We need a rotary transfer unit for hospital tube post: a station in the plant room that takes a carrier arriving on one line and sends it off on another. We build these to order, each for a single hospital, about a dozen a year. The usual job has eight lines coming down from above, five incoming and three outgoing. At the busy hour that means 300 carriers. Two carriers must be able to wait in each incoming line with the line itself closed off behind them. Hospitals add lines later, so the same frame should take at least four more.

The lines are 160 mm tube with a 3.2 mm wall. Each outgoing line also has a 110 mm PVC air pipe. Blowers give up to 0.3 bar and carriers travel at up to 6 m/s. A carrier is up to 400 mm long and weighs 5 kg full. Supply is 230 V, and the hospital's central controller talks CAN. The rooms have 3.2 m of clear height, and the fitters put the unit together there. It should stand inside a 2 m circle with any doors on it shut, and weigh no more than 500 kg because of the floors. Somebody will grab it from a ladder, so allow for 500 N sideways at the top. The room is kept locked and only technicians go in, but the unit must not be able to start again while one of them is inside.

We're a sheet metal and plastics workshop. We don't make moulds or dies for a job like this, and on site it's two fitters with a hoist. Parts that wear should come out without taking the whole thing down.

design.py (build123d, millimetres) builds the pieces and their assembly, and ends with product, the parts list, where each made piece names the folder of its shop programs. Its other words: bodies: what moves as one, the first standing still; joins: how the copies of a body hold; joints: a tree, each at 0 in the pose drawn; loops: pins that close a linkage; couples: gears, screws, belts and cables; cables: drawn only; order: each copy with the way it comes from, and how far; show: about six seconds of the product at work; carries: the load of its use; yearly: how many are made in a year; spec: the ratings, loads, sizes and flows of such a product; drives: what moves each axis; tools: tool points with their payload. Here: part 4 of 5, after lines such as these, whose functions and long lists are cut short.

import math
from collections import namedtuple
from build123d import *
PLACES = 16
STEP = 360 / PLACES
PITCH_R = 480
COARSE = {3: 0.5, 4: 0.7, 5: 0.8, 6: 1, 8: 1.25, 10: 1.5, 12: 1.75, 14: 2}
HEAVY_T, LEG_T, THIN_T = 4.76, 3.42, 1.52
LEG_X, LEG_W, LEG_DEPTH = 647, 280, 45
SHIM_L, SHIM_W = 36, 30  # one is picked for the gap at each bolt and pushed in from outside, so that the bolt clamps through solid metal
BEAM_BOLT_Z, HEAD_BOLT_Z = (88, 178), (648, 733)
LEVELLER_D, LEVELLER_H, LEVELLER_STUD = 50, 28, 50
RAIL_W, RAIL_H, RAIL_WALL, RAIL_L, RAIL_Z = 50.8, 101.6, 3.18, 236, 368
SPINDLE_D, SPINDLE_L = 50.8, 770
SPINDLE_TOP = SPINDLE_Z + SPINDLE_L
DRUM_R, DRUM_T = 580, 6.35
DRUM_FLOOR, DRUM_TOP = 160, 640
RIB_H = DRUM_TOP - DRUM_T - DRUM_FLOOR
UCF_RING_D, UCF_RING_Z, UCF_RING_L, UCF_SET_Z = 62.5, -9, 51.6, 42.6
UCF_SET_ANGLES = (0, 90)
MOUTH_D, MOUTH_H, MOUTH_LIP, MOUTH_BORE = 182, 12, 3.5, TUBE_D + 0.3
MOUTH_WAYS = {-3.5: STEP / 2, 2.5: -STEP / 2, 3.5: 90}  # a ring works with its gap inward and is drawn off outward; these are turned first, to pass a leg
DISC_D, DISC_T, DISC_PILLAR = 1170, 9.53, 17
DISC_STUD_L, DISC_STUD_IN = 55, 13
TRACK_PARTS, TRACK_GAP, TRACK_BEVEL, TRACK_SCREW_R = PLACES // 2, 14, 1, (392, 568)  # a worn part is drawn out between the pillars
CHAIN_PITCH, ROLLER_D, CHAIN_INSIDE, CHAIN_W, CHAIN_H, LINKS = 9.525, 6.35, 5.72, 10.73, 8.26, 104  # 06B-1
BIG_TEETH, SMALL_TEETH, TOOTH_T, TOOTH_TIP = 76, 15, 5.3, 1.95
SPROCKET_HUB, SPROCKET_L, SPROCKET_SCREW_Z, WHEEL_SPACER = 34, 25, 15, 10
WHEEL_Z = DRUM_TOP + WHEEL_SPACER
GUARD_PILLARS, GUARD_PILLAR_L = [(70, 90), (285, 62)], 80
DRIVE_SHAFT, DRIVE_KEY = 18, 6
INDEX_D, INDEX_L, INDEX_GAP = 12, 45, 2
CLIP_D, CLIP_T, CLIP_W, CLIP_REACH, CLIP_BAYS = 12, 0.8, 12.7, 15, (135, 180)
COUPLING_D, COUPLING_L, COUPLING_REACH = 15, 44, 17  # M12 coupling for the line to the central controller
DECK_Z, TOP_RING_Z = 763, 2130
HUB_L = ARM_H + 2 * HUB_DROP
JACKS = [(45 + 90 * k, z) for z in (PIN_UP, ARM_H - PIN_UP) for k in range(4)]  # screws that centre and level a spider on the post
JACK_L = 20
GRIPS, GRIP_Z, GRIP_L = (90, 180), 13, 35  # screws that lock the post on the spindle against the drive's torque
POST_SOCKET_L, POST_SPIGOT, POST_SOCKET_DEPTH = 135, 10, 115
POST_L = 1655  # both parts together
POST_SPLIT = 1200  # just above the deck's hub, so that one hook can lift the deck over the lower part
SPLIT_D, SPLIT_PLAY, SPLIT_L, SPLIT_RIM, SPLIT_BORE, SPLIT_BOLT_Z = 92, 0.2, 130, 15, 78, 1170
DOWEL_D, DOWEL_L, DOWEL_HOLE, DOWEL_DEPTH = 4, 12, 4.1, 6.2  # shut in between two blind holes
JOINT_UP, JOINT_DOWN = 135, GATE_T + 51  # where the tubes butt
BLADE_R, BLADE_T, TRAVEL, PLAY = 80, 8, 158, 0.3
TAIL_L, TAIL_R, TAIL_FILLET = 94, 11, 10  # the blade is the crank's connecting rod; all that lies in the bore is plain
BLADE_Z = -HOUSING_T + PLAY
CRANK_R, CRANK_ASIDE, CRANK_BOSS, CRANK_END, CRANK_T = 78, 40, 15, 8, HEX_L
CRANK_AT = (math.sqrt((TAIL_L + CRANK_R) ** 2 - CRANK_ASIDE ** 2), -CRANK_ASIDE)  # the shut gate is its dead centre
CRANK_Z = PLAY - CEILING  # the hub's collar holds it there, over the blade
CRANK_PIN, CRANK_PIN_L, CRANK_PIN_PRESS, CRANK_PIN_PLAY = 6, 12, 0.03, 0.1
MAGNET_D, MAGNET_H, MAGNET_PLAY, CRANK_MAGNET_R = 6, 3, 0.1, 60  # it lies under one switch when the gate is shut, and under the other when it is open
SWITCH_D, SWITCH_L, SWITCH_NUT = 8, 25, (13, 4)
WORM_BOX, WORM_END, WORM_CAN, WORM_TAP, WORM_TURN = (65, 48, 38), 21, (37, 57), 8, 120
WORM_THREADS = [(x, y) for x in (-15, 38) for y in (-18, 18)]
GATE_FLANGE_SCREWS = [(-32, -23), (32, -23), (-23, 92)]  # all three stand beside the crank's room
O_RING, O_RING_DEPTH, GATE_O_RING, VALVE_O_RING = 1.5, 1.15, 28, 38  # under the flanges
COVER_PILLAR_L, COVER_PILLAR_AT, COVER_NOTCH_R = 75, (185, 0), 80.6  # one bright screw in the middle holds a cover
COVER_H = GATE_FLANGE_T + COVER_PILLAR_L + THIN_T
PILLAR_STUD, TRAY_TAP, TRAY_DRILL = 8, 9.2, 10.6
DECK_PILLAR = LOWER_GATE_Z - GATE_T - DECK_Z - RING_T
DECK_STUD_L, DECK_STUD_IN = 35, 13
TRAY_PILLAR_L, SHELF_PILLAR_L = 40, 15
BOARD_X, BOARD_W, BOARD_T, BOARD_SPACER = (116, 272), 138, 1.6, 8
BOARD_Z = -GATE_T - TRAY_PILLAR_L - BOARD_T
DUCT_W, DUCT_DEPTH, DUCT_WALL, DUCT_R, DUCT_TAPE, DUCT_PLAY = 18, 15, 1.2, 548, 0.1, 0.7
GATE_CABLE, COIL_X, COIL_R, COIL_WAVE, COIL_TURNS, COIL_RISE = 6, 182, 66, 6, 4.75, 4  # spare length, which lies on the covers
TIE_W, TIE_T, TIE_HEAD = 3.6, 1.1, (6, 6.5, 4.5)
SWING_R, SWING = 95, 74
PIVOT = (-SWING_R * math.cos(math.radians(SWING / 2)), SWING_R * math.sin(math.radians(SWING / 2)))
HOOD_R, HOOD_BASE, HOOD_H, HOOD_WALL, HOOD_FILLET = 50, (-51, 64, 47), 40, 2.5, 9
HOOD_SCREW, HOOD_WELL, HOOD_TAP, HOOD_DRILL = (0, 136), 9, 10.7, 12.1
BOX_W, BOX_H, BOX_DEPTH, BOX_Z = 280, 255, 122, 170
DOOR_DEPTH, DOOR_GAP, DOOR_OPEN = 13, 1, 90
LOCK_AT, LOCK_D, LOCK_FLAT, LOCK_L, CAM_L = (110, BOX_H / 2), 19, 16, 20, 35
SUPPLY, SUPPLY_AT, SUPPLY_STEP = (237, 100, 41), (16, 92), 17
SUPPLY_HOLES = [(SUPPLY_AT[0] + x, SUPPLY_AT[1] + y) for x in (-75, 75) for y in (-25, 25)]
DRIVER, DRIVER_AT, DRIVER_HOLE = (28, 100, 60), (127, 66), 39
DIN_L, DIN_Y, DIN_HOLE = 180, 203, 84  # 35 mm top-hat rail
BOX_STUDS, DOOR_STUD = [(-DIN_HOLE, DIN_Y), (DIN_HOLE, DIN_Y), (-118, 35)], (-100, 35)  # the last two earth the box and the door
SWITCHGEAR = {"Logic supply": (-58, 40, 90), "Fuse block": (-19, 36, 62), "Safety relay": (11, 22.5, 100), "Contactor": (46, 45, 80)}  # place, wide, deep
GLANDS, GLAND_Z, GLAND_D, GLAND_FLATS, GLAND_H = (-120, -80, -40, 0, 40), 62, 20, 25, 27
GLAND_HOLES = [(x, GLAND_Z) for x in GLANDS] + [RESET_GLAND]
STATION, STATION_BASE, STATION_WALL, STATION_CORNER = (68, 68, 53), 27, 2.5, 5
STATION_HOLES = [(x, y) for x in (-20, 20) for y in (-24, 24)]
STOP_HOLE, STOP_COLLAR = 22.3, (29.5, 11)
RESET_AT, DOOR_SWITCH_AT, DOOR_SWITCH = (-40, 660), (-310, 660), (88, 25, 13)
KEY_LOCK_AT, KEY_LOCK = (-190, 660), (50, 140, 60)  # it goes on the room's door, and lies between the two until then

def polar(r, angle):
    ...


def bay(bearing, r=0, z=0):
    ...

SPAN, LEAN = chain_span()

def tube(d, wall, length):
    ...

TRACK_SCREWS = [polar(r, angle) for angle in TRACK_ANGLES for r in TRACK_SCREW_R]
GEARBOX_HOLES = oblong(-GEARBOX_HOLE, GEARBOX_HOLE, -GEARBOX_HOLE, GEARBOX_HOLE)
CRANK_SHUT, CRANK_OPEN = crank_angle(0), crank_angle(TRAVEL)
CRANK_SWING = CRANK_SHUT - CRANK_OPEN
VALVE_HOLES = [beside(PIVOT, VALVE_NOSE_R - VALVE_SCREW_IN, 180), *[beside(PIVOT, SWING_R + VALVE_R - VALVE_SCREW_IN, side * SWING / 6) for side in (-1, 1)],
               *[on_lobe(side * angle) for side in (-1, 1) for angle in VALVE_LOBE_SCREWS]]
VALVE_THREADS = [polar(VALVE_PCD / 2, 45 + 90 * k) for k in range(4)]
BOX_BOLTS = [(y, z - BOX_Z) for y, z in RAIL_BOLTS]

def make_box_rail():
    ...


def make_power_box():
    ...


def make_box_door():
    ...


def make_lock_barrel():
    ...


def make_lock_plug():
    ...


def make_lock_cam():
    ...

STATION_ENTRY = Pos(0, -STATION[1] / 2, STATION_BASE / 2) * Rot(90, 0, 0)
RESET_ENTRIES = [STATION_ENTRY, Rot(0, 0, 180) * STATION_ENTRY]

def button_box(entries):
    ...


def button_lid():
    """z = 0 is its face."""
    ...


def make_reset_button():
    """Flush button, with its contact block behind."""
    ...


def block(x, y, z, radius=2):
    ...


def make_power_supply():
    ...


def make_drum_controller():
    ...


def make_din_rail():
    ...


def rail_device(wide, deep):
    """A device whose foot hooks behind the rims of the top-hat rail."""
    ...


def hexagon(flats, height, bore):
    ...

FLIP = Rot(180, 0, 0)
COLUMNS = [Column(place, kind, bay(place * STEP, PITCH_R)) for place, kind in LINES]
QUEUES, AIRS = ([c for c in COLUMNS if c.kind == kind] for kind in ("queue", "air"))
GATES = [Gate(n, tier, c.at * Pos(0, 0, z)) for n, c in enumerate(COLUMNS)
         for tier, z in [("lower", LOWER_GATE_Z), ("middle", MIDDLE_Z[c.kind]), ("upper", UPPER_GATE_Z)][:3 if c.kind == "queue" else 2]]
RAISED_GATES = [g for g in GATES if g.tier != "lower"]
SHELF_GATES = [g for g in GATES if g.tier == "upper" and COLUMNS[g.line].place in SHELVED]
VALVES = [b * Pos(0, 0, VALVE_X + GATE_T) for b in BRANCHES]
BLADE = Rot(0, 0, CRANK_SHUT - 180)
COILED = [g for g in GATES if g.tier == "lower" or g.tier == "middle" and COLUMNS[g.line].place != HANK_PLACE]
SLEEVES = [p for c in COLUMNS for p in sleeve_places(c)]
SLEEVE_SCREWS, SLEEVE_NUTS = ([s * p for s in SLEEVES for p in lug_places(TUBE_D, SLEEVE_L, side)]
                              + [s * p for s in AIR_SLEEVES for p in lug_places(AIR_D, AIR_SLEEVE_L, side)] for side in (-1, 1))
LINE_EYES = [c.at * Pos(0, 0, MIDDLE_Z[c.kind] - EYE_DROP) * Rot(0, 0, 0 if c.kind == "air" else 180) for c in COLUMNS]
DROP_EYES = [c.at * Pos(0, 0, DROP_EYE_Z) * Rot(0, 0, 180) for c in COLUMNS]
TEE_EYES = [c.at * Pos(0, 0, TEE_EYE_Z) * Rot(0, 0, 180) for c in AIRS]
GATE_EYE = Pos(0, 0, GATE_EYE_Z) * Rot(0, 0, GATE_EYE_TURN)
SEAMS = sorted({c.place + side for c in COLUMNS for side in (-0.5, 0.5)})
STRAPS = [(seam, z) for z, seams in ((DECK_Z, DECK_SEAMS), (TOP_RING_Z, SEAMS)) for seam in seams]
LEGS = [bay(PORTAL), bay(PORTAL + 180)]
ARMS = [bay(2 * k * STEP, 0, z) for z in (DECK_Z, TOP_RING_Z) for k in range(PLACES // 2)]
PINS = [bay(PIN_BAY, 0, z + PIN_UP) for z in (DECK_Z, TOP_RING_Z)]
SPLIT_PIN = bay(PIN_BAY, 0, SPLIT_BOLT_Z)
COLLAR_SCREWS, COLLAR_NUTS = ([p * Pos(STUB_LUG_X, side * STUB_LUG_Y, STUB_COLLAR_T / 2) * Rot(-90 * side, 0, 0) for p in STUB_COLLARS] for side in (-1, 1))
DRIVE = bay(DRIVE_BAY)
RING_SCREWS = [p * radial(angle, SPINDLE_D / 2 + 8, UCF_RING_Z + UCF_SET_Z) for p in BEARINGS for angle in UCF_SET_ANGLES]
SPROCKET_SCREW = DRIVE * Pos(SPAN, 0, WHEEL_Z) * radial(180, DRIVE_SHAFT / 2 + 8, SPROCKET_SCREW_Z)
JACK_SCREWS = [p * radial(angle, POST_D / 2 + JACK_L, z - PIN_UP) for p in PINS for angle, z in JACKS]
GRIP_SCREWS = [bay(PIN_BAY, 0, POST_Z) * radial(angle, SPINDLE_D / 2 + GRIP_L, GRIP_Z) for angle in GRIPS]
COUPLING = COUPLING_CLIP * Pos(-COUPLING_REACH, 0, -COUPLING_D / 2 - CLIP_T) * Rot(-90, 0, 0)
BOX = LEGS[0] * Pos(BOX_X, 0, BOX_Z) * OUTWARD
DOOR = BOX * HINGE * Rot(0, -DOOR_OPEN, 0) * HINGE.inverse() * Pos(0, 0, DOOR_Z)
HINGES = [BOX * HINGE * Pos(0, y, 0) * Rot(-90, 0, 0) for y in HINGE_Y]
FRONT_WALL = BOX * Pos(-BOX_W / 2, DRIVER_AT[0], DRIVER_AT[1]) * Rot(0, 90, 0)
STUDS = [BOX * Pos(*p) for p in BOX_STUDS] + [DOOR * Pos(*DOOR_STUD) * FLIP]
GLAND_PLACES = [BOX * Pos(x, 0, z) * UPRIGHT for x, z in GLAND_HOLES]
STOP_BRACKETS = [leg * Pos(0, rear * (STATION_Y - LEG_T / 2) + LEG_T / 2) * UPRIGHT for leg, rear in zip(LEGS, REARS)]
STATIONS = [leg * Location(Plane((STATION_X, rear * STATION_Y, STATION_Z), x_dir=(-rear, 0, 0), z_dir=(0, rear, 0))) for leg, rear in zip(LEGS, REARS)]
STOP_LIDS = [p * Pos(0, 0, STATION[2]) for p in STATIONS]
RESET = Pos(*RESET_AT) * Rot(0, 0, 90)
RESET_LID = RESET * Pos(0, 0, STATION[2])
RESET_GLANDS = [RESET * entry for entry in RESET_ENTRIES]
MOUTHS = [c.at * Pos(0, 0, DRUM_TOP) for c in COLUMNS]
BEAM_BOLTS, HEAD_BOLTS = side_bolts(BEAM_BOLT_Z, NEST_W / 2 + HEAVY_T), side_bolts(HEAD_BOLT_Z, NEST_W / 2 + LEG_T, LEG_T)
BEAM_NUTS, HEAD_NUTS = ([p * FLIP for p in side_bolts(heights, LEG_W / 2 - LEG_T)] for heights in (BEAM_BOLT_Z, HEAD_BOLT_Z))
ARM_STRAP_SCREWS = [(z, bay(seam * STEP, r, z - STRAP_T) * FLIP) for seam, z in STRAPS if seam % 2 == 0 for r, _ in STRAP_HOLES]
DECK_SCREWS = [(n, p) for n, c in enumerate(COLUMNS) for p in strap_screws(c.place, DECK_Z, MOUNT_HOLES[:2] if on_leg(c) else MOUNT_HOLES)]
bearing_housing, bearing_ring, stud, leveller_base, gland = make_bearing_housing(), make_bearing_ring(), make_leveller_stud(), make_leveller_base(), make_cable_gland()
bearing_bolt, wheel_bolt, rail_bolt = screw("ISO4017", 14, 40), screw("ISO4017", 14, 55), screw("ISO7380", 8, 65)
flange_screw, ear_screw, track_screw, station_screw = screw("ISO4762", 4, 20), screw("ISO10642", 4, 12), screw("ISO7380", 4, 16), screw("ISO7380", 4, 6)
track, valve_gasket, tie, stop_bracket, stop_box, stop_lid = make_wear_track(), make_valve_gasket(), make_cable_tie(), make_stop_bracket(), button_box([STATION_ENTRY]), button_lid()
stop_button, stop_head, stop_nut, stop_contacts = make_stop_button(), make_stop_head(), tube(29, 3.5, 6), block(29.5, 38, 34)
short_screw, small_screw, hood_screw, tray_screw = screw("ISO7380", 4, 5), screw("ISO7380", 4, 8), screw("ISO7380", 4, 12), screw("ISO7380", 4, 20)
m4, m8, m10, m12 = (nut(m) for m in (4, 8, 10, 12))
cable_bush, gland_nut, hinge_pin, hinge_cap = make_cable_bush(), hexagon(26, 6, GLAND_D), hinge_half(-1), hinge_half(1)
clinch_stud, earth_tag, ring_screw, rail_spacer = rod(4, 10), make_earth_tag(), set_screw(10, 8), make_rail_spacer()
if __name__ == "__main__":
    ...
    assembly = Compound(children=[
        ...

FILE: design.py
        *[v * Pos(*HOOD_SCREW, HOOD_WALL) * hood_screw for v in VALVES],  # Hood screw
        LEGS[0] * Pos(LEG_X + RAIL_W / 2, 0, RAIL_Z) * make_box_rail(),  # Box rail-1
        *[BOX * Pos(x, y, RAIL_WALL - RAIL_W) * rail_spacer for x, y in BOX_BOLTS],  # Rail spacer
        BOX * make_power_box(),  # Power box-1
        *[BOX * Pos(x, y, THIN_T) * rail_bolt for x, y in BOX_BOLTS],  # Rail bolt
        *[BOX * Pos(x, y, -RAIL_W - LEG_T) * FLIP * m8 for x, y in BOX_BOLTS],  # Rail nut
        BOX * Pos(*SUPPLY_AT, THIN_T) * make_power_supply(),  # Power supply-1
        *[BOX * Pos(x, y) * FLIP * short_screw for x, y in SUPPLY_HOLES],  # Supply screw
        FRONT_WALL * Pos(0, 0, THIN_T) * make_drum_controller(),  # Drum controller-1
        *[FRONT_WALL * Pos(0, side * DRIVER_HOLE) * FLIP * small_screw for side in (-1, 1)],  # Controller screw
        BOX * Pos(0, DIN_Y, THIN_T) * make_din_rail(),  # DIN rail-1
        *[p * clinch_stud for p in STUDS],  # Clinch stud
        *[p * Pos(0, 0, THIN_T + 1) * m4 for p in STUDS],  # Stud nut
        *[p * Pos(0, 0, THIN_T) * earth_tag for p in STUDS[2:]],  # Earth tag
        *[p * Pos(0, 0, THIN_T + 0.5) * tube(8, 1.85, 0.5) for p in STUDS[2:]],  # Earth washer
        BOX * Pos(SWITCHGEAR["Logic supply"][0], DIN_Y, THIN_T) * rail_device(*SWITCHGEAR["Logic supply"][1:]),  # Logic supply-1
        BOX * Pos(SWITCHGEAR["Fuse block"][0], DIN_Y, THIN_T) * rail_device(*SWITCHGEAR["Fuse block"][1:]),  # Fuse block-1
        BOX * Pos(SWITCHGEAR["Safety relay"][0], DIN_Y, THIN_T) * rail_device(*SWITCHGEAR["Safety relay"][1:]),  # Safety relay-1
        BOX * Pos(SWITCHGEAR["Contactor"][0], DIN_Y, THIN_T) * rail_device(*SWITCHGEAR["Contactor"][1:]),  # Contactor-1
        *[p * gland for p in GLAND_PLACES + [p * STATION_ENTRY for p in STATIONS] + RESET_GLANDS],  # Cable gland
        *[p * Pos(0, 0, -THIN_T) * FLIP * gland_nut for p in GLAND_PLACES],  # Gland nut
        *[p * hinge_pin for p in HINGES],  # Hinge pin half
        *[p * hinge_cap for p in HINGES],  # Hinge door half
        DOOR * Rot(0, 180, 0) * make_box_door(),  # Box door-1
        DOOR * Pos(*LOCK_AT) * make_lock_barrel(),  # Lock barrel-1
        DOOR * Pos(*LOCK_AT) * Rot(0, 0, -90) * make_lock_plug(),  # Lock plug-1
        DOOR * Pos(*LOCK_AT) * Rot(0, 0, -90) * make_lock_cam(),  # Lock cam-1
        DOOR * Pos(*LOCK_AT, -THIN_T) * FLIP * hexagon(22, 3, LOCK_D),  # Lock nut-1
        *[p * stop_bracket for p in STOP_BRACKETS],  # Stop bracket
        *[p * stop_box for p in STATIONS],  # Stop box
        *[p * Pos(x, y, STATION_WALL) * station_screw for p in STATIONS for x, y in STATION_HOLES],  # Stop box screw
        *[p * stop_lid for p in STOP_LIDS],  # Stop lid
        *[p * stop_button for p in STOP_LIDS],  # Stop button
        *[p * Pos(0, 0, STOP_COLLAR[1]) * stop_head for p in STOP_LIDS],  # Stop head
        *[p * Pos(0, 0, -STATION_WALL) * FLIP * stop_nut for p in STOP_LIDS + [RESET_LID]],  # Stop nut
        *[p * Pos(0, 0, -13) * FLIP * stop_contacts for p in STOP_LIDS],  # Stop contacts
        RESET * button_box(RESET_ENTRIES),  # Reset box-1
        RESET_LID * button_lid(),  # Reset lid-1
        RESET_LID * make_reset_button(),  # Reset button-1
        Pos(*KEY_LOCK_AT) * block(*KEY_LOCK),  # Key lock-1
        Pos(*DOOR_SWITCH_AT) * block(*DOOR_SWITCH),  # Door switch-1
        Pos(*DOOR_SWITCH_AT) * Pos(0, DOOR_SWITCH[1]) * block(*DOOR_SWITCH),  # Door magnet-1
    ])


# ================================================================ the product
def nth(name, n, each=1):
    """The copies that belong to the n-th gate, column or valve."""
    return [f"{name}-{n * each + k + 1}" for k in range(each)]


def every(name, count):
    return nth(name, 0, count)


def one(name, n=0):
    return f"{name}-{n + 1}"


def point(place, *p):
    return [round(v, 3) for v in (place * Pos(*p)).position]


def way(place, *v):
    return [round(c, 5) for c in ((place * Pos(*v)).position - place.position).normalized()]


def made(material, finish, *names):
    return {name: {"folder": name.lower().replace(" ", "_"), "material": material, "finish": finish} for name in names}


def standard(size, *names, finish="zinc steel"):
    return {name: {"bought": size, "finish": finish} for name in names}


def unit(bought, material, finish, grams, *threads, **more):
    return {"bought": bought, "material": material, "finish": finish, "grams": grams, **({"threads": list(threads)} if threads else {}), **more}


def thread(male, d, z0, z1, at=(0, 0), pitch=None):
    return {"male": male, "d": d, "pitch": pitch or COARSE[d], "from": [*at, z0], "to": [*at, z1]}


def cross_thread(d, r0, r1, z, angle):
    return {"male": False, "d": d, "pitch": COARSE[d], "from": [*polar(r0, angle), z], "to": [*polar(r1, angle), z]}


def entry_thread(entry):
    return {"male": False, "d": GLAND_D, "pitch": 1.5, "from": point(entry, 0, 0, 0), "to": point(entry, 0, 0, -STATION_WALL)}


def standoff(m, length, grams):
    return unit(f"hexagon standoff M{m} x {length} + {PILLAR_STUD}, male-female", "steel", "zinc steel", grams, thread(True, m, 0, -PILLAR_STUD), thread(False, m, length, length - 2.5 * m))


def tapped_standoff(m, length, grams):
    # The thread is listed right through, though a long one is tapped from both ends only
    return unit(f"hexagon standoff M{m} x {length}, female-female", "steel", "zinc steel", grams, thread(False, m, 0, length))


STEEL, ALUMINIUM, STAINLESS = "mild steel S235", "aluminium 6061-T6", "stainless steel 304"
BLUE_PAINT, BLUE_PVC, BLACK_PAINT, GREY_PAINT, GREY_PVC, PALE = "#16309c paint", "#16309c plastic", "#1b1a1a paint", "#77787a paint", "#58585b plastic", "#dcd8cf plastic"
GATE_MOTOR = "worm gear motor 24 V 24 W 1 A, 10 rpm, 8 N m, 13 N m briefly, gearbox 65 x 48, keyed shaft 10, with leads"
VALVE_MOTOR = "planetary gear motor 36 mm, 24 V 24 W 1 A, 10 rpm, 8 N m, 13 N m briefly, keyed shaft 10"
DRUM_MOTOR = "brushless worm gear motor 24 V 250 W, 50:1, with spring brake, encoder and built-in slip clutch set to 36 N m"
BEARING, LEVELLER, BULLET = "piloted flange bearing unit UCFC210-32", "levelling foot M12 x 50, base 50", "weld-on hinge 10 x 50"
LOCK, STOP, GLAND = "cam lock 19 x 20", "emergency stop 22 mm, two break contacts", "cable gland M20 x 1.5"
STOP_BOX, RESET_BOX = (f"push-button box 68 x 68 x 53 for one button, {colour} lid with captive screws" for colour in ("yellow", "grey"))
DOOR_GUARD = "coded magnetic safety switch 88 x 25 x 13 with its actuator, two contacts, 24 V, with lead"
PIECES = {
    **made(STEEL, BLUE_PAINT, "Cross beam", "Leg", "Leg head", "Post socket", "Post tube", "Post plug", "Upper post tube", "Stop bracket"),
    **made(STEEL, GREY_PAINT, "Hub tube", "Hub disc", "Motor plate"),
    **made(STEEL, BLACK_PAINT, "Foot"),
    **made(STEEL, "blackened steel", "Spindle", "Spindle plate", "Spindle collar"),
    **made(STEEL, "zinc steel", "Ring strap", "Sensor bracket"),
    **made("steel DC01", BLACK_PAINT, "Power box", "Left guard", "Right guard"),
    **made("steel DC01", "#e6e2d6 paint", "Box door"),
    **made(ALUMINIUM, "#b5121b paint", "Drum bottom plate", "Drum top plate", "Tall rib", "Low rib"),
    **made(ALUMINIUM, GREY_PAINT, "Spider arm"),
    **made(ALUMINIUM, "#59595b paint", "Floor disc"),
    **made(ALUMINIUM, "aluminium", "Box rail", "Rail spacer", "Shelf", "Wheel spacer", "Gate flange", "Gate crank", "Valve flange"),
    **made("aluminium 5052-H32", BLACK_PAINT, "Gate cover"),
    **made("aluminium 5052-H32", "aluminium", "Board tray"),
    **made(STAINLESS, "polished stainless steel", "Clamp sleeve", "Air sleeve", "Valve vane"),
    **made("stainless steel 303", "stainless steel", "Drive hub"),
    **made("PVC", BLUE_PVC, "Deck segment", "Top segment", "Stub collar", "Gate housing", "Gate plate", "Valve housing", "Valve plate"),
    **made("PVC", "clear", "Chamber", "Drop tube", "Line stub", "Queue lower tube", "Queue upper tube", "Air lower tube", "Air upper tube"),
    **made("PVC", GREY_PVC, "Upper spigot", "Lower spigot", "Air tee", "Saddle", "Branch pipe", "Valve spigot", "Air stub"),
    **made("PVC", "white plastic", "Cable duct"),
    **made("HDPE", PALE, "Mouth ring", "Gate seal", "Valve seal"),
    **made("HDPE", "black plastic", "Wear track"),
    **made("acetal (POM)", "black plastic", "Gate blade"),
    **made("PA12", "#c2c3c2 plastic", "Valve hood"),
    **made("FR4", "green", "Line board"),
    **standard("ISO7380 M10x25", "Frame bolt"),
    **standard("ISO7380 M8x65", "Rail bolt"),
    **standard("ISO7380 M6x16", "Bracket screw", "Clip screw"),
    **standard("ISO7380 M6x10", "Guard screw"),
    **standard("ISO7380 M6x20", "Rib screw", "Guard top screw"),  # what turns or shakes with the drum is set with threadlocker
    **standard("ISO7380 M6x25", "Gate end screw", "Gate screw"),
    **standard("ISO7380 M4x5", "Supply screw"),
    **standard("ISO7380 M4x8", "Cover screw", "Controller screw"),
    **standard("ISO4026 M10x8", "Bearing set screw"),  # they come with the bearing and have a fine thread
    **standard("ISO4026 M6x8", "Sprocket set screw"),
    **standard(f"ISO4026 M6x{DECK_STUD_L}", "Deck stud"),
    **standard(f"ROD M6x{DISC_STUD_L}", "Disc stud"),
    **standard(f"ISO4026 M8x{JACK_L}", "Jack screw"),
    **standard(f"ISO4026 M12x{GRIP_L}", "Socket set screw"),
    **standard("STUD M4x10", "Clinch stud"),
    **standard("ISO7380 M4x6", "Stop box screw"),
    **standard("ISO7380 M4x12", "Hood screw"),
    **standard("ISO7380 M4x16", "Track screw"),
    **standard("ISO7380 M4x20", "Tray screw"),
    **standard("ISO7380 M4x25", "Valve screw"),
    **standard("ISO4017 M10x35", "Base bolt"),
    **standard("ISO4017 M12x140", "Cross bolt"),
    **standard("ISO4017 M12x120", "Post bolt"),
    **standard("ISO4017 M14x40", "Bearing bolt"),
    **standard("ISO4017 M14x55", "Wheel bolt"),
    **standard("ISO4762 M4x20", "Gate flange screw"),
    **standard("ISO4762 M5x16", "Sleeve screw"),
    **standard("ISO4762 M6x25", "Hub screw", "Motor plate screw", "Short head screw"),
    **standard("ISO4762 M6x35", "Collar screw"),
    **standard("ISO4762 M6x50", "Long head screw"),
    **standard("ISO4762 M8x20", "Gearbox screw"),
    **standard("ISO10642 M3x8", "Valve motor screw"),
    **standard("ISO10642 M4x16", "Gate motor screw"),
    **standard("ISO10642 M4x12", "Valve flange screw"),
    **standard("ISO10642 M6x20", "Drum top screw", "Strap screw", "Segment screw"),
    **standard("ISO10642 M6x45", "Deck screw"),
    **standard("ISO4032 M4", "Stud nut"),
    **standard("ISO7040 M5", "Sleeve nut"),
    **standard("ISO7040 M6", "Disc nut", "Collar nut"),
    **standard("ISO4032 M8", "Rail nut"),
    **standard("ISO4035 M8", "Jack nut"),
    **standard("ISO4032 M10", "Frame nut", "Base nut"),
    **standard("ISO4032 M12", "Leveller nut"),
    **standard("ISO7040 M12", "Cross nut", "Post nut"),
    **standard("ISO7040 M14", "Bearing nut"),
    **standard(f"MAGNET {MAGNET_D}x{MAGNET_H}", "Crank magnet", "Vane magnet", finish="nickel"),
    **standard(f"ORING {GATE_O_RING}x{O_RING}", "Gate O-ring", finish="black rubber"),
    **standard(f"ORING {VALVE_O_RING}x{O_RING}", "Valve O-ring", finish="black rubber"),
    **standard(f"ISO2338 {DOWEL_D}x{DOWEL_L}", "Gate dowel", "Valve dowel", finish="steel"),
    **standard(f"ISO2338 {CRANK_PIN}x{CRANK_PIN_L}", "Crank pin", finish="steel"),
    "Sponge ring": unit("soft EPDM sponge ring 154 x 160 x 6, self-adhesive", "foam", "black rubber", 2),
    "Gate seal cord": unit("soft EPDM sponge cord ring 159 x 2.5", "foam", "black rubber", 1),
    "Valve seal cord": unit("soft EPDM sponge cord ring 109 x 2.5", "foam", "black rubber", 0.7),
    "Gate gasket": unit("EPDM sponge cord 2 x 2, joined to a ring", "foam", "black rubber", 1.2),
    "Valve gasket": unit("EPDM sponge cord 2 x 2, joined to a ring", "foam", "black rubber", 0.9),
    "Frame shim": unit(f"slotted shim {SHIM_L} x {SHIM_W}, slot 11, from a set of 0.25 to 1 thick", STAINLESS, "stainless steel", 5),
    "Leveller stud": unit(LEVELLER, "steel", "zinc steel", 65, thread(True, 12, 0, LEVELLER_STUD)),
    "Leveller base": unit(LEVELLER, "PA6", "black plastic", 35),
    "Disc pillar": tapped_standoff(6, DISC_PILLAR, 8),
    "Deck pillar": tapped_standoff(6, DECK_PILLAR, 20),
    "Guard pillar": tapped_standoff(6, GUARD_PILLAR_L, 42),
    "Cover pillar": standoff(4, COVER_PILLAR_L, 25),
    "Tray pillar": standoff(4, TRAY_PILLAR_L, 13),
    "Shelf pillar": standoff(4, SHELF_PILLAR_L, 5),
    "Shelf post": {**standoff(4, SHELF_PILLAR_L, 5), "finish": "blackened steel"},
    "Board spacer": unit(f"spacer sleeve 4.3 x 8 x {BOARD_SPACER}", "PA6", "black plastic", 0.3),
    "Bearing housing": unit(BEARING, "cast iron", "dark grey paint", 2500),
    "Bearing inner ring": unit(BEARING, "bearing steel", "steel", 400, *[cross_thread(10, SPINDLE_D / 2, UCF_RING_D / 2, UCF_SET_Z, angle) for angle in UCF_SET_ANGLES]),
    "Chain": unit(f"roller chain 06B-1, simplex, {LINKS} pitches, self-lubricating, with connecting link", "steel", "steel", 405),
    "Chain wheel": unit(f"plate sprocket 06B-1, {BIG_TEETH} teeth, bored 70, four holes 15", "steel", "blackened steel", 1530),
    "Motor sprocket": unit(f"sprocket 06B-1, {SMALL_TEETH} teeth, bore 18, keyway 6", "steel", "blackened steel", 150, cross_thread(6, DRIVE_SHAFT / 2, SPROCKET_HUB / 2, SPROCKET_SCREW_Z, 180)),
    "Drum gearmotor": unit(DRUM_MOTOR, "aluminium", "dark grey paint", 5600, *[thread(False, 8, 0, -14, p) for p in GEARBOX_HOLES]),
    "Drum motor shaft": unit(DRUM_MOTOR, "steel", "steel", 210),
    "Gate motor": unit(GATE_MOTOR, "zinc alloy", "zinc alloy", 560, *[thread(False, 4, 0, WORM_TAP, p) for p in WORM_THREADS]),
    "Gate motor shaft": unit(GATE_MOTOR, "steel", "steel", 34),
    "Valve motor": unit(VALVE_MOTOR, "steel", "zinc steel", 380, *[thread(False, 3, 0, 8, p) for p in VALVE_THREADS]),
    "Valve motor shaft": unit(VALVE_MOTOR, "steel", "steel", 26),
    **{name: unit("Hall switch M8 x 1, 24 V, open collector", "brass", "nickel", 8, thread(True, SWITCH_D, 0, SWITCH_L, pitch=1)) for name in ("Hall switch", "Valve switch")},
    **{name: unit("switch nut M8 x 1", "brass", "nickel", 3, thread(False, SWITCH_D, 0, SWITCH_NUT[1], pitch=1)) for name in ("Gate switch nut", "Valve switch nut")},
    "Index switch": unit("inductive switch M12 x 1, 24 V, 4 mm on all metals", "brass", "nickel", 25, thread(True, INDEX_D, 0, INDEX_L, pitch=1)),
    "Index nut": unit("switch nut M12 x 1", "brass", "nickel", 5, thread(False, INDEX_D, 0, 4, pitch=1)),
    **{name: unit("optical reflex tube switch 24 V, self-adhesive", "ABS", "black plastic", 9) for name in ("Line sensor", "Drop sensor", "Gate sensor", "Tee sensor")},
    "Sensor band": unit("clear PVC strap 38 x 1 for a tube switch", "PVC", "clear", 26, flexible=True),
    "Cable tie": unit("cable tie 3.6 x 140", "PA6", "white plastic", 0.4, flexible=True),
    "Cable clip": unit(f"P-clip {CLIP_D}, M6", "steel", "zinc steel", 7),
    "Coupling clip": unit(f"P-clip {COUPLING_D}, M6", "steel", "zinc steel", 8),
    "System coupling": unit("M12 cable socket, five poles, A-coded, for CAN", "PA6", "black plastic", 14),
    "Cable bush": unit("snap-in strain relief bush for a 6 mm cable in 1.5 mm sheet", "PA6", "black plastic", 1.2),
    **{name: unit("eight-way lever terminal block on a self-adhesive carrier", "PA6", "grey plastic", 7) for name in ("Gate terminal", "Valve terminal")},
    "Leg grommet": unit("rubber grommet 32 x 40", "rubber", "black rubber", 6),
    "Post cap": unit("ribbed rubber plug for 3 1/2 inch pipe", "rubber", "black rubber", 45),
    "Power supply": unit("enclosed power supply 230 V to 24 V 31 A, 750 W, cooled through its base", "aluminium", "aluminium", 1400, *[thread(False, 4, 0, 4, (x - SUPPLY_AT[0], y - SUPPLY_AT[1])) for x, y in SUPPLY_HOLES]),
    "Drum controller": unit("brushless positioning controller 24 V 20 A with CAN, safe torque off, brake output and four inputs", "aluminium", "black paint", 260, *[thread(False, 4, 0, 8, (0, side * DRIVER_HOLE)) for side in (-1, 1)]),
    "DIN rail": unit(f"top-hat rail 35 x 7.5 x {DIN_L}", "steel", "zinc steel", 62),
    "Logic supply": unit("DIN rail power supply 230 V to 24 V 2.5 A, 60 W", "PC", "grey plastic", 300),
    "Fuse block": unit("DIN rail terminal and fuse block: earth, mains T6.3 A, electronic breakers 24 V 20 A and 15 A", "PA6", "grey plastic", 150),
    "Safety relay": unit("two-channel safety relay 24 V with monitored reset", "PA6", "yellow plastic", 190),
    "Contactor": unit("contactor 24 V DC coil, 40 A, with mirror contact", "PA6", "grey plastic", 450),
    "Cable gland": unit(GLAND, "PA6", "light grey plastic", 10, thread(True, GLAND_D, 0, -8, pitch=1.5)),
    "Gland nut": unit("gland lock nut M20 x 1.5", "PA6", "light grey plastic", 2, thread(False, GLAND_D, 0, 6, pitch=1.5)),
    "Hinge pin half": unit(BULLET, "steel", BLACK_PAINT, 19),
    "Hinge door half": unit(BULLET, "steel", "#e6e2d6 paint", 11),
    "Lock barrel": unit(LOCK, "zinc", "chrome", 18, thread(True, LOCK_D, 0, -LOCK_L, pitch=1)),
    "Lock plug": unit(LOCK, "brass", "chrome", 18),
    "Lock cam": unit(LOCK, "steel", "zinc steel", 9),
    "Earth washer": unit("toothed lock washer DIN 6798 A4.3", "spring steel", "zinc steel", 0.2),
    "Earth tag": unit("ring terminal M4", "copper", "tin", 0.5),
    "Lock nut": unit("lock nut M19 x 1", "steel", "zinc steel", 3, thread(False, LOCK_D, 0, 3, pitch=1)),
    "Stop button": unit(STOP, "PA6", "yellow plastic", 14, thread(True, 22, 0, -13, pitch=1)),
    "Stop head": unit(STOP, "PA6", "red plastic", 18),
    "Stop nut": unit("ring nut M22 x 1", "PA6", "black plastic", 2, thread(False, 22, 0, 6, pitch=1)),
    "Stop contacts": unit(STOP, "PA6", "black plastic", 30),
    "Reset button": unit("flush push button 22 mm, one make contact", "PA6", "blue plastic", 20, thread(True, 22, 0, -13, pitch=1)),
    "Stop box": unit(STOP_BOX, "PC", "grey plastic", 32, entry_thread(STATION_ENTRY)),
    "Stop lid": unit(STOP_BOX, "PC", "yellow plastic", 30),
    "Reset box": unit(RESET_BOX, "PC", "grey plastic", 31, *map(entry_thread, RESET_ENTRIES)),
    "Reset lid": unit(RESET_BOX, "PC", "light grey plastic", 30),
    "Door switch": unit(DOOR_GUARD, "PA6", "black plastic", 45),
    "Door magnet": unit(DOOR_GUARD, "PA6", "black plastic", 45),
    "Key lock": unit("trapped-key lock for a room door, four keys, one contact that closes when all are in", STAINLESS, "stainless steel", 900),
}

UP, DOWN, ORIGIN = (0, 0, 1), (0, 0, -1), Pos(0, 0, 0)
DRUM_PARTS = {"Drum bottom plate": 1, "Drum top plate": 1, "Tall rib": PLACES // 2, "Low rib": PLACES // 2, "Rib screw": PLACES, "Drum top screw": PLACES, "Chamber": PLACES,
              "Bearing housing": 2, "Bearing bolt": 4, "Wheel bolt": 4, "Wheel spacer": 1, "Bearing nut": 8, "Chain wheel": 1,
              "Floor disc": 1, "Disc stud": PLACES, "Disc pillar": PLACES, "Disc nut": PLACES, "Wear track": TRACK_PARTS, "Track screw": len(TRACK_SCREWS)}
DOOR_PARTS = ["Box door-1", *every("Hinge door half", 2), "Lock barrel-1", "Lock nut-1", "Clinch stud-4", "Stud nut-4", "Earth tag-2", "Earth washer-2"]
GATE_NAMES = [f"{g.tier} gate {g.line + 1}" for g in GATES]
VALVE_NAMES = [f"valve {COLUMNS.index(c) + 1}" for c in AIRS]
GATE_INDEX = {(g.line, g.tier): n for n, g in enumerate(GATES)}
HUB_DISCS = [("Motor plate-1", "Hub disc-1"), ("Hub disc-2", "Hub disc-3")]
LINE_BAR = 0.3
GEAR_MOTOR = {"rated": 8, "peak": 12, "speed": 60}
BLADE_LEANS = [math.degrees(math.asin((CRANK_R * math.sin(math.radians(a)) - CRANK_ASIDE) / TAIL_L)) + 180 - CRANK_SHUT for a in (CRANK_OPEN, 90)]

bodies = {"frame": ["Cross beam-1"], "drum": [copy for name, count in DRUM_PARTS.items() for copy in every(name, count)],
          "drum motor": ["Drum motor shaft-1", "Motor sprocket-1", "Sprocket set screw-1"], "door": DOOR_PARTS, "lock": ["Lock plug-1", "Lock cam-1"]}
joints = [{"name": "drum", "type": "hinge", "on": "frame", "moves": "drum", "at": [0, 0, DRUM_FLOOR], "axis": UP},
          {"name": "drum motor", "type": "hinge", "on": "frame", "moves": "drum motor", "at": point(DRIVE, SPAN, 0, WHEEL_Z), "axis": UP},
          {"name": "door", "type": "hinge", "on": "frame", "moves": "door", "at": point(HINGES[0], 0, 0, 0), "axis": DOWN, "range": [-DOOR_OPEN, 180 - DOOR_OPEN], "holds_by": "hand"},
          {"name": "lock", "type": "hinge", "on": "door", "moves": "lock", "at": point(DOOR, *LOCK_AT, 0), "axis": way(DOOR, *UP), "range": [0, 90], "holds_by": ["Lock barrel-1", "Lock plug-1"]}]
couples = [{"follows": "drum motor", "drive": "drum", "between": ["Motor sprocket-1", "Chain wheel-1"], "belt": "Chain-1"}]
# Drum: 0.8 N m x 50 x 0.62 x 76 / 15 x 0.96 = 120 N m. The carriers ride on its floor. The mouth rings ask 31, the bearings 1, and half a turn in 4 s with 37 kg m2 another 31.
# It ends every move forward, a taught way after the edge of an index window, so the play of worm and chain is always taken up on the same side.
# When the brake stops the worm dead, the drum runs out against the gearbox's slip clutch, which spares chain and gears, and then finds home again
# Gate: it moves with the air off. The seal asks 16 N, 40 with a carrier on the blade, and 69 if that has a rubber end: at 84 mm a radian at most and with the
# friction of wall, pin and journal, 1.5, 3.8 and 6.5 N m. Valve: its seal asks 1.5 N m; opening against full suction 282 N x 95 mm x 0.2 = 5.4, or 8 with dust (0.3).
# The board brakes a gate or valve a taught moment after its end switch, short of the pocket's wall, so no stroke ends in a stall. A jam meets the current limit,
# 11 to 13 N m: at 12 the key's flank bears 99 N/mm2 and the hexagon 67.
drives = [{"joint": "drum", "by": ["Drum gearmotor-1", "Drum motor shaft-1"], "rated": 120, "peak": 165, "speed": 71, "brake": True}]
loops = []
joins = [["Spindle-1", "Spindle plate-1", "weld"], ["Post socket-1", "Post tube-1", "weld"], ["Post plug-1", "Upper post tube-1", "weld"], ["Post cap-1", "Upper post tube-1", "press"],
         *[[disc, one("Hub tube", n), "weld"] for n in range(2) for disc in HUB_DISCS[n]],
         *[[stud, "Power box-1", "press"] for stud in every("Clinch stud", len(BOX_STUDS))], ["Clinch stud-4", "Box door-1", "press"],
         *[[half, "Power box-1", "weld"] for half in every("Hinge pin half", 2)], *[[half, "Box door-1", "weld"] for half in every("Hinge door half", 2)],
         *[[one(name), "DIN rail-1", "snap"] for name in SWITCHGEAR], ["Coupling clip-1", "System coupling-1", "clamp"],
         *[[chamber, "Drum bottom plate-1", "glue"] for chamber in every("Chamber", PLACES)]]  # bedded in silicone at both ends, which keeps the air cushion; only the lower is listed

# Each motor is bedded on its flange in sealant, and so are the threads that reach into a pocket; the bead is not drawn
for n, (gate, name) in enumerate(zip(GATES, GATE_NAMES)):
    bodies[name] = [one("Gate blade", n)]
    bodies[f"{name} crank"] = [one(piece, n) for piece in ("Gate crank", "Crank pin", "Crank magnet", "Drive hub", "Gate motor shaft")]
    joints += [{"name": f"{name} crank", "type": "hinge", "on": "frame", "moves": f"{name} crank", "at": point(gate.at, *CRANK_AT, CRANK_Z), "axis": DOWN, "range": [0, CRANK_SWING]},
               {"name": name, "type": "turn-slide", "on": "frame", "moves": name, "at": point(gate.at, 0, 0, BLADE_Z), "axis": way(gate.at, 1, 0, 0), "about": UP,
                "range": {"slide": [0, TRAVEL], "turn": BLADE_LEANS}}]
    loops.append({"between": [f"{name} crank", name], "at": point(gate.at * BLADE, TAIL_L, 0, BLADE_Z + BLADE_T / 2), "axis": UP})
    drives.append({"joint": f"{name} crank", "by": [one("Gate motor", n), one("Gate motor shaft", n)], **GEAR_MOTOR})
    joins += [[one(a, n), one(b, n), "glue"] for a, b in (("Upper spigot", "Gate housing"), ("Lower spigot", "Gate plate"), ("Gate terminal", "Gate housing"), ("Gate sensor", "Upper spigot"))]
    joins += [[one(piece, n), one("Gate crank", n), how] for piece, how in (("Drive hub", "press"), ("Crank pin", "press"), ("Crank magnet", "glue"))]
    joins += [[one("Cable bush", n), one("Gate cover", n), "snap"]]

for n, (valve, name) in enumerate(zip(VALVES, VALVE_NAMES)):
    bodies[name] = [one("Valve vane", n), one("Vane magnet", n), one("Drive hub", len(GATES) + n), one("Valve motor shaft", n)]
    joints.append({"name": name, "type": "hinge", "on": "frame", "moves": name, "at": point(valve, *PIVOT, BLADE_Z), "axis": way(valve, *UP), "range": [0, SWING]})
    drives.append({"joint": name, "by": [one("Valve motor", n), one("Valve motor shaft", n)], **GEAR_MOTOR})
    joins += [[one(a, n), one(b, n), "glue"] for a, b in (("Saddle", "Air tee"), ("Branch pipe", "Saddle"), ("Valve spigot", "Valve plate"), ("Air stub", "Valve housing"),
                                                          ("Valve terminal", "Valve housing"), ("Vane magnet", "Valve vane"), ("Tee sensor", "Air tee"))]
    joins += [[one("Air sleeve", n), one(pipe, n), "clamp"] for pipe in ("Branch pipe", "Valve spigot")] + [[one("Sensor band", n), one("Air lower tube", n), "clamp"]]


def stack(n):
    """The pairs of tube ends in a column's five sleeves, from below."""
    column, gate = COLUMNS[n], lambda name, tier: one(name, GATE_INDEX[n, tier])
    k, kind = (QUEUES if column.kind == "queue" else AIRS).index(column), column.kind.capitalize()
    head = [gate("Lower spigot", "upper"), gate("Upper spigot", "upper")] if column.kind == "queue" else [one("Air tee", k)] * 2
    lower, upper = one(f"{kind} lower tube", k), one(f"{kind} upper tube", k)
    return [(gate("Upper spigot", "lower"), lower), (lower, gate("Lower spigot", "middle")), (gate("Upper spigot", "middle"), upper), (upper, head[0]), (head[1], one("Line stub", n))]


for n in range(len(COLUMNS)):
    joins += [[clamp, end, "clamp"] for clamp, ends in zip(nth("Clamp sleeve", n, 5), stack(n)) for end in ends]
    joins += [[one("Sponge ring", n), one("Drop tube", n), "glue"], [one("Mouth ring", n), one("Drop tube", n), "snap"], [one("Drop tube", n), one("Deck segment", n), "glue"],
              [one("Drop sensor", n), one("Drop tube", n), "glue"], [one("Line sensor", n), stack(n)[0][1], "glue"],
              [one("Stub collar", n), one("Line stub", n), "clamp"]]
joins += [[one("Cable duct", k), one("Gate housing", n), "glue"] for k in range(len(SEAMS)) for n, g in enumerate(GATES) if g.line == max(k - 1, 0)]


# ---------------------------------------------------------------- order of assembly
# The jack screws go in loose, and are tightened when the columns' weight is on the deck
def put(copies, side=None, travel=0, frame=ORIGIN):
    step = {"put": [copies] if isinstance(copies, str) else list(copies)}
    return {**step, "from": way(frame, *side), "travel": travel} if side else step


def each(name, places, travel, numbers=None):
    """Screws and nuts, each along its own axis; those that point the same way go in one step."""
    steps = {}
    for k in range(len(places)) if numbers is None else numbers:
        steps.setdefault(tuple(way(places[k], *UP)), []).append(one(name, k))
    return [put(copies, side, travel) for side, copies in steps.items()]


def group(name, *steps):
    return {"group": name, "steps": list(steps)}


def gate_steps(n):
    """Built upside down: the crank is pressed on its hub in the housing, gasket and blade are laid in, and grease holds the seal in its plate. The motor is plugged into the hub last."""
    gate, name = GATES[n], GATE_NAMES[n]
    through = [nth(piece, gate.line, 4) for piece in ("Deck stud", "Deck pillar")] if gate.tier == "lower" else [nth("Gate screw", RAISED_GATES.index(gate), 4)]
    parts = [group(f"{name} crank", put(one("Gate crank", n)), put(one("Crank pin", n), DOWN, 15), put(one("Crank magnet", n), UP, 10)),
             group(f"{name} plate", put(one("Gate plate", n)), put(one("Lower spigot", n), DOWN, 10), *[put(one(piece, n), UP, 15) for piece in ("Gate seal cord", "Gate seal")]),
             group(f"{name} drive", put([one("Gate motor", n), one("Gate motor shaft", n)]), put(one("Gate flange", n), DOWN, 25), put(nth("Gate motor screw", n, 4), DOWN, 25)),
             group(f"{name} cover", put(one("Gate cover", n)), put(one("Cable bush", n), UP, 12))]
    steps = [put(one("Gate housing", n)), put(one("Upper spigot", n), UP, 10), put(nth("Gate dowel", n, 2), DOWN, 10), put(one("Drive hub", n), UP, 15),
             *[put(piece, DOWN, 25) for piece in (f"@{name} crank", one("Gate gasket", n), one("Gate blade", n), f"@{name} plate")],
             put(nth("Gate end screw", n, 2), DOWN, 30), *[put(copies, DOWN, 30) for copies in through],
             put(nth("Hall switch", n, 2), UP, 12), put(nth("Gate switch nut", n, 2), UP, SWITCH_L), put(one("Gate O-ring", n), UP, 10),
             put(f"@{name} drive", UP, 25), put(nth("Gate flange screw", n, len(GATE_FLANGE_SCREWS)), UP, 60), put(one("Gate terminal", n), UP, 10), put(one("Gate sensor", n), (1, 0, 0), 10, gate.at * GATE_EYE),
             put(one("Cover pillar", n), UP, 10), put(f"@{name} cover", UP, JOINT_UP + 5), put(one("Cover screw", n), UP, 12)]
    if gate.tier == "middle":
        k = gate.line
        steps += [put(nth("Tray pillar", k, 4), DOWN, 10), put(one("Line board", k), DOWN, 20), put(nth("Board spacer", k, 4), DOWN, 10), put(one("Board tray", k), DOWN, 45), put(nth("Tray screw", k, 4), DOWN, 20)]
    if gate in SHELF_GATES:
        k = SHELF_GATES.index(gate)
        steps += [put(nth("Shelf pillar", k, 4), DOWN, 10), put(one("Shelf", k), DOWN, 45), put(nth("Shelf post", k, 4), DOWN, 10)]
    return [*parts, group(name, *steps)]


def sleeve_steps(k):
    pair = (2 * k, 2 * k + 1)
    return each("Sleeve screw", SLEEVE_SCREWS, 18, pair) + each("Sleeve nut", SLEEVE_NUTS, 8, pair)


def valve_steps(n):
    """Built like a gate."""
    v, name = VALVES[n], VALVE_NAMES[n]
    parts = [group(f"{name} vane", put(one("Valve vane", n)), put(one("Vane magnet", n), UP, 10, v)),
             group(f"{name} plate", put(one("Valve plate", n)), put(one("Valve spigot", n), DOWN, 10, v), *[put(one(piece, n), UP, 15, v) for piece in ("Valve seal cord", "Valve seal")]),
             group(f"{name} drive", put([one("Valve motor", n), one("Valve motor shaft", n)]), put(one("Valve flange", n), DOWN, 25, v), put(nth("Valve motor screw", n, 4), DOWN, 30, v))]
    body = group(name, put(one("Valve housing", n)), put(one("Air stub", n), UP, 15, v), put(nth("Valve dowel", n, 2), DOWN, 10, v),
                 *[put(piece, DOWN, 25, v) for piece in (one("Valve gasket", n), f"@{name} vane", f"@{name} plate")], put(nth("Valve screw", n, len(VALVE_HOLES)), DOWN, 30, v),
                 put(nth("Valve switch", n, 2), UP, 18, v), put(nth("Valve switch nut", n, 2), UP, SWITCH_L, v), put(one("Valve terminal", n), UP, 10, v),
                 put(one("Valve hood", n), UP, 140, v), put(one("Hood screw", n), UP, HOOD_H + 15, v),
                 put(one("Drive hub", len(GATES) + n), UP, 25, v), put(one("Valve O-ring", n), UP, 10, v), put(f"@{name} drive", UP, 140, v), put(nth("Valve flange screw", n, 2), UP, 90, v))
    tee = group(f"{name} tee", put(one("Air tee", n)), put(one("Tee sensor", n), (1, 0, 0), 10, TEE_EYES[n]), put(one("Saddle", n), UP, 50, v), put(one("Branch pipe", n), UP, 35, v),
                put(one("Air sleeve", n), UP, 30, v), put(f"@{name}", UP, 30, v), *sleeve_steps(len(SLEEVES) + n))
    return [*parts, body, tee]

def column_steps(n):
    """All that stands on a lower gate, stacked on the bench."""
    column, ends, bands = COLUMNS[n], stack(n), nth("Clamp sleeve", n, 5)
    head = f"@upper gate {n + 1}" if column.kind == "queue" else f"@valve {n + 1} tee"
    steps = [put(ends[0][1]), put(one("Line sensor", n), (1, 0, 0), 10, LINE_EYES[n])]
    if column.kind == "air":
        steps.append({"put": [one("Sensor band", AIRS.index(column))], "in_place": "wound"})
    for k, above_it in enumerate((f"@middle gate {n + 1}", ends[2][1], head, ends[4][1]), 1):
        steps += [put(bands[k], UP, 40), put(above_it, UP, 40), *sleeve_steps(5 * n + k)]
    return [group(f"column {n + 1}", *steps, put(bands[0], DOWN, 40), *sleeve_steps(5 * n)), put(f"@column {n + 1}", UP, 1250)]


def spider_steps(level, z):
    arms = range(level * PLACES // 2, (level + 1) * PLACES // 2)
    (low, high), jacks = HUB_DISCS[level], range(level * len(JACKS), (level + 1) * len(JACKS))
    return [put(one("Hub tube", level)), put(low, DOWN, 25), put(high, UP, 25), *each("Jack screw", JACK_SCREWS, 50, jacks), *each("Jack nut", JACK_SCREWS, 40, jacks),
            *[put(one("Spider arm", k), (1, 0, 0), 40, ARMS[k]) for k in arms],
            put([one("Hub screw", 2 * k) for k in arms], DOWN, 30), put([one("Hub screw", 2 * k + 1) for k in arms], UP, 30),
            put([one("Ring strap", k) for k, (seam, at) in enumerate(STRAPS) if at == z and seam % 2 == 0], DOWN, 20),
            put([one("Strap screw", k) for k, (at, _) in enumerate(ARM_STRAP_SCREWS) if at == z], DOWN, 25)]


def loose_straps(z):
    return put([one("Ring strap", k) for k, (seam, at) in enumerate(STRAPS) if at == z and seam % 2], DOWN, 20)


def pin_steps(level, drop):
    """Bolt and nut come down between two arms."""
    return [{"put": [one(name, level)], "path": [[run * c for c in way(PINS[level], 1, 0, 0)], [0, 0, drop]]} for name, run in (("Cross bolt", -170), ("Cross nut", 60))]


def leg_steps(n):
    leg, pair, bolts = LEGS[n], (2 * n, 2 * n + 1), range(4 * n, 4 * n + 4)
    return [put(one("Leg", n), (1, 0, 0), 50, leg), put(nth("Frame shim", n, 4), (1, 0, 0), SHIM_L + 10, leg), *each("Frame bolt", BEAM_BOLTS, 30, bolts), *each("Frame nut", BEAM_NUTS, 20, bolts),
            *[group(f"leveller {k + 1}", put([one("Leveller stud", k), one("Leveller base", k)]), put(one("Leveller nut", 2 * k), UP, 45)) for k in pair],
            group(f"foot {n + 1}", put(one("Foot", n)), *[put(f"@leveller {k + 1}", DOWN, 35) for k in pair], put([one("Leveller nut", 2 * k + 1) for k in pair], UP, 25)),
            put(f"@foot {n + 1}", (1, 0, 0), 60, leg), put(nth("Frame bolt", 4 + n, 4), (1, 0, 0), 30, leg), put(nth("Frame nut", 4 + n, 4), (-1, 0, 0), 20, leg)]


def head_nut_steps():
    """Each nut comes in from beside the leg, through the gap between its flange and the drum, and then up under the head."""
    places = [(leg, side) for leg in LEGS for side in (-1, 1) for _ in HEAD_BOLT_Z]
    return [{"put": [one("Frame nut", len(BEAM_NUTS) + k)], "path": [point(leg, *run) for run in ((0, -20 * side, 0), (-34, 0, 0), (0, 0, -120), (0, 400 * side, 0))]}
            for k, (leg, side) in enumerate(places)]


def mouth_step(n):
    """Beside a leg the ring is snapped on askew and then turned square, so that its collar takes the drum's drag both ways."""
    askew = MOUTH_WAYS.get(COLUMNS[n].place, 0)
    step = put(one("Mouth ring", n), (1, 0, 0), MOUTH_D, MOUTHS[n] * Rot(0, 0, askew))
    return {**step, "turn": {"at": point(MOUTHS[n], 0, 0, 0), "axis": list(UP), "angle": askew}} if askew else step


def station_steps(n):
    at, name = STATIONS[n], f"stop station {n + 1}"
    return [group(f"{name} lid", put(one("Stop lid", n)), put([one("Stop button", n), one("Stop head", n)], UP, 20, at),
                  put(one("Stop nut", n), DOWN, 40, at), put(one("Stop contacts", n), DOWN, 15, at)),
            group(name, put(one("Stop box", n)), put(one("Cable gland", len(GLAND_HOLES) + n), DOWN, 12), put(one("Stop bracket", n), DOWN, 10, at),
                  put(nth("Stop box screw", n, 4), UP, 35, at), put(f"@{name} lid", UP, 30, at)),
            put(f"@{name}", UP, 30, at)]


LINE_COUNT = len(COLUMNS)
order = [
    put("Cross beam-1"), *leg_steps(0), *leg_steps(1), put("Leg grommet-1", (1, 0, 0), 10, LEGS[0]),
    group("box", put("Power box-1"), put(every("Clinch stud", 3), DOWN, 12, BOX), put(every("Hinge pin half", 2), (-1, 0, 0), 15, BOX), put(every("Cable gland", len(GLAND_HOLES)), DOWN, 12), put(every("Gland nut", len(GLAND_HOLES)), UP, 10),
          put("Power supply-1", UP, BOX_DEPTH, BOX), put(every("Supply screw", 4), DOWN, 8, BOX), put("DIN rail-1", UP, BOX_DEPTH, BOX), put("Earth tag-1", UP, BOX_DEPTH, BOX), put("Earth washer-1", UP, BOX_DEPTH, BOX),
          put(every("Stud nut", 3), UP, BOX_DEPTH, BOX), put("Drum controller-1", UP, BOX_DEPTH, BOX), put(every("Controller screw", 2), DOWN, 10, FRONT_WALL)),
    put("Box rail-1", UP, 20, BOX), *[put(nth("Rail spacer", k, 2), (side, 0, 0), 30, BOX) for k, side in enumerate((-1, 1))],
    put("@box", UP, 20, BOX), put(every("Rail bolt", 4), UP, BOX_DEPTH + 70, BOX), put(every("Rail nut", 4), DOWN, 15, BOX),
    put([one(name) for name in SWITCHGEAR], UP, BOX_DEPTH, BOX),
    group("spindle", put("Spindle plate-1"), put("Spindle-1", UP, 15), put("Spindle collar-1", UP, SPINDLE_L)),
    group("floor", put("Floor disc-1"), put(every("Wear track", TRACK_PARTS), UP, 20), put(every("Track screw", len(TRACK_SCREWS)), DOWN, 20)),
    put("@spindle", UP, 20), put(every("Base bolt", 4), DOWN, 40), put(every("Base nut", 4), UP, 25),
    group("drum base", put("Drum bottom plate-1"), put(["Bearing housing-1", "Bearing inner ring-1"], UP, 20), put(every("Bearing bolt", 4), DOWN, 50), put(nth("Bearing nut", 0, 4), UP, 30),
          put(every("Tall rib", PLACES // 2) + every("Low rib", PLACES // 2), UP, 20), put(every("Rib screw", PLACES), DOWN, 25),
          put(every("Disc stud", PLACES), DOWN, 25), put(every("Disc pillar", PLACES), DOWN, 45), put("@floor", DOWN, 35), put(every("Disc nut", PLACES), DOWN, 20)),
    put("@drum base", UP, SPINDLE_L), *each("Bearing set screw", RING_SCREWS, 10, (0, 1)), put(every("Chamber", PLACES), UP, RIB_H + 10),
    group("drum lid", put("Drum top plate-1"), put(["Bearing housing-2", "Bearing inner ring-2"], DOWN, 20),
          put("Wheel spacer-1", UP, 15), put("Chain wheel-1", UP, 20), put(every("Wheel bolt", 4), UP, 65), put(nth("Bearing nut", 1, 4), DOWN, 30)),
    put("@drum lid", UP, SPINDLE_TOP - DRUM_TOP + 60), put(every("Drum top screw", PLACES), UP, 25), *each("Bearing set screw", RING_SCREWS, DRUM_R, (2, 3)),
    group("post", put("Post socket-1"), put("Post tube-1", UP, 15)), put("@post", UP, POST_SOCKET_DEPTH + 10), *each("Socket set screw", GRIP_SCREWS, GRIP_L + 5),
    *[step for n in range(len(GATES)) for step in gate_steps(n)], *[step for n in range(len(VALVES)) for step in valve_steps(n)],
    group("drum drive", put(["Drum gearmotor-1", "Drum motor shaft-1"]), put("Motor sprocket-1", DOWN, 40), put("Sprocket set screw-1", UP, 25, SPROCKET_SCREW)),
    *[group(name, put(one(name)), put(nth("Guard pillar", k, 2), UP, 10), put(nth("Guard screw", k, 2), DOWN, 35)) for k, name in enumerate(("Left guard", "Right guard"))],
    group("indexer", put("Sensor bracket-1"), put(every("Index switch", 2), UP, 30), put(["Index nut-1", "Index nut-3"], DOWN, 20), put(["Index nut-2", "Index nut-4"], UP, 30)),
    group("deck", *spider_steps(0, DECK_Z), *[put(one("Deck segment", n), UP, 40) for n in range(LINE_COUNT)], put(one("Top segment", LINE_COUNT), UP, 40), loose_straps(DECK_Z),
          put(every("Drop tube", LINE_COUNT), DOWN, 30), put(every("Sponge ring", LINE_COUNT), DOWN, 10),
          *[put(one("Drop sensor", n), (1, 0, 0), 10, p) for n, p in enumerate(DROP_EYES)],
          *[put(f"@lower gate {n + 1}", UP, 60) for n in range(LINE_COUNT)], put(every("Deck screw", len(DECK_SCREWS)), DOWN, 50), put([one("Segment screw", 4 * LINE_COUNT + k) for k in range(2)], DOWN, 25),
          put(every("Leg head", 2), DOWN, 130), put(every("Long head screw", 2) + every("Short head screw", 2), DOWN, 55),
          put(every("Motor plate screw", 4), DOWN, 30), put("@drum drive", DOWN, 20), put(every("Gearbox screw", 4), UP, 25),
          put("@indexer", DOWN, 20), put(every("Bracket screw", 2), DOWN, 25),
          put(every("Cable clip", 2), DOWN, 25), put(every("Clip screw", 2), DOWN, 25)),
    put("@deck", UP, POST_SPLIT - DECK_Z + 60), *[mouth_step(n) for n in range(LINE_COUNT)], *station_steps(0), *station_steps(1),
    *[put(nth("Frame shim", 2 + n, 4), (1, 0, 0), SHIM_L + 10, leg) for n, leg in enumerate(LEGS)],
    *each("Frame bolt", BEAM_BOLTS + HEAD_BOLTS, 30, range(8, 16)), *head_nut_steps(),
    *pin_steps(0, POST_L + 100),
    group("upper post", put("Post plug-1"), put("Upper post tube-1", UP, 15)), put("@upper post", UP, SPLIT_L + 10),
    put("Post bolt-1", (-1, 0, 0), 130, SPLIT_PIN), put("Post nut-1", (1, 0, 0), 20, SPLIT_PIN), {"put": ["Chain-1"], "in_place": "threaded"},
    *[{"put": [name], "path": [[aside * c for c in way(DRIVE, 0, 1, 0)], [800 * c for c in way(DRIVE, 1, 0, 0)]]} for name, aside in (("@Left guard", 160), ("@Right guard", -130))],
    put(every("Guard top screw", 4), UP, 25),
    *[step for n in range(LINE_COUNT) for step in column_steps(n)], *[put(one("Cable duct", k), (1, 0, 0), 250, bay(seam * STEP)) for k, seam in enumerate(SEAMS)],
    group("crown", *spider_steps(1, TOP_RING_Z), *[put(one("Top segment", n), UP, 40) for n in range(LINE_COUNT)], loose_straps(TOP_RING_Z), put(every("Segment screw", 4 * LINE_COUNT), DOWN, 25),
          put("Coupling clip-1", DOWN, 25), put("System coupling-1", UP, COUPLING_L, COUPLING), put("Clip screw-3", DOWN, 25)),
    put("@crown", UP, HUB_L + 20), *pin_steps(1, HUB_L), put("Post cap-1", UP, 20),
    put(every("Stub collar", LINE_COUNT), UP, 60), *each("Collar screw", COLLAR_SCREWS, 40), *each("Collar nut", COLLAR_NUTS, 15),
    group("door", put("Box door-1"), put(every("Hinge door half", 2), (-1, 0, 0), 15, DOOR),
          put("Clinch stud-4", UP, 12, DOOR), put("Earth tag-2", DOWN, 15, DOOR), put("Earth washer-2", DOWN, 15, DOOR), put("Stud nut-4", DOWN, 15, DOOR),
          put(["Lock barrel-1", "Lock plug-1"], UP, 25, DOOR), put("Lock nut-1", DOWN, 25, DOOR), put("Lock cam-1", DOWN, 10, DOOR)),
    {"put": ["@door"], "path": [[0, 0, 20], [40 * c for c in way(BOX, -1, 0, 1)]]},
    {"put": every("Cable tie", len(COILED)), "in_place": "tied"},
    group("reset lid", put("Reset lid-1"), put("Reset button-1", UP, 45), put("Stop nut-3", DOWN, 40)),
    group("reset station", put("Reset box-1"), *[put(one("Cable gland", len(GLAND_HOLES) + len(STATIONS) + k), UP, 12, p) for k, p in enumerate(RESET_GLANDS)], put("@reset lid", UP, 30)),
    put("@reset station", UP, 60), put(["Door switch-1", "Door magnet-1", "Key lock-1"], UP, 20),
]


# ---------------------------------------------------------------- cables
# Rails: 230 V mains, fused T6.3 A and earthed to box and door, feeds two supplies.
#   24 V logic, 2.5 A: safety relay, contactor coil, drum controller, and by the bus cable the eight line boards (5 V on each board) and all switches.
#   24 V drives, 31 A, by 6 mm2 through the 40 A contactor to two electronic breakers: 20 A by 4 mm2 to the drum controller, 15 A to the bus cable.
#   A line board runs one of its motors at a time, so the peak is 8 x 1.5 = 12 A on the bus, and 29 A with the drum.
# The unit stands in a locked plant room. Its two stop buttons and the switch on the room's door lie in series in both channels of the safety relay.
# One of its outputs drops the contactor, the other the drum controller's safe torque off, which the controller reports by CAN; the spring brake closes and the logic
# stays live. The only reset button is outside the room: leave, shut the door, put all keys back in its lock and press it, and power returns if the contactor's mirror contact is shut.
# One seven-core lead runs from the relay to the reset station: two cores for the button, and four on to the door switch.
# On its way there it passes the key lock, whose contact lies in series with the button.
# Drum motor (12 A, limited to 17 A), its brake and encoder: drum controller, one hybrid cable with 2.5 mm2 phases. Index and home switch: two of its inputs, a lead each.
# Gate and valve motors (1 A at their rating, limited to 1.5 A): one DRV8871 each on the column's line board, by a seven-core cable to a terminal block under the cover,
# where the motor, the two end switches and the gate's sensor join it. A tee's sensor has a lead to the valve's plug; line and drop sensor have a plug each.
# The bus cable has ten cores of 0.75 mm2: three for the drives, four for ground, one for logic and two for CAN.
# CAN runs from the drum controller through the fuse block and from board to board, and from the last one to the coupling for the central controller.
# The mains cable ends at the site's isolator. The ties that hold the leads to tubes and frame are not drawn
GREY, WHITE, BLACK, EARTH = "#a9abad plastic", "#e8e6e0 plastic", "black rubber", "#7fae2b plastic"
COIL_Z = COVER_H + TIE_T + GATE_CABLE / 2
HANK_X, HANK_Z, HANK_Y, HANK_TURNS = (160, 76), (-286, -106), -110, 4
DRUM_CABLE, BUS_CABLE, CAN_CABLE, STOP_CABLE, SENSOR_LEAD, WIRE = CLIP_D, 9, 7, 6, 3, 3
PLUG_Z, LANE_X = BOARD_Z + 6, 92
DUCT, FIRST_DUCT = (Pos(-PITCH_R, 0, 0) * Rot(0, 0, side * STEP / 2) * Pos(DUCT_R, side * (DUCT_TAPE - DUCT_PLAY), 0) for side in (1, -1))


def spots(place, *points, body="frame"):
    return [(body, (place * Pos(*p[:3])).position, p[3] if len(p) > 3 else 0) for p in points]
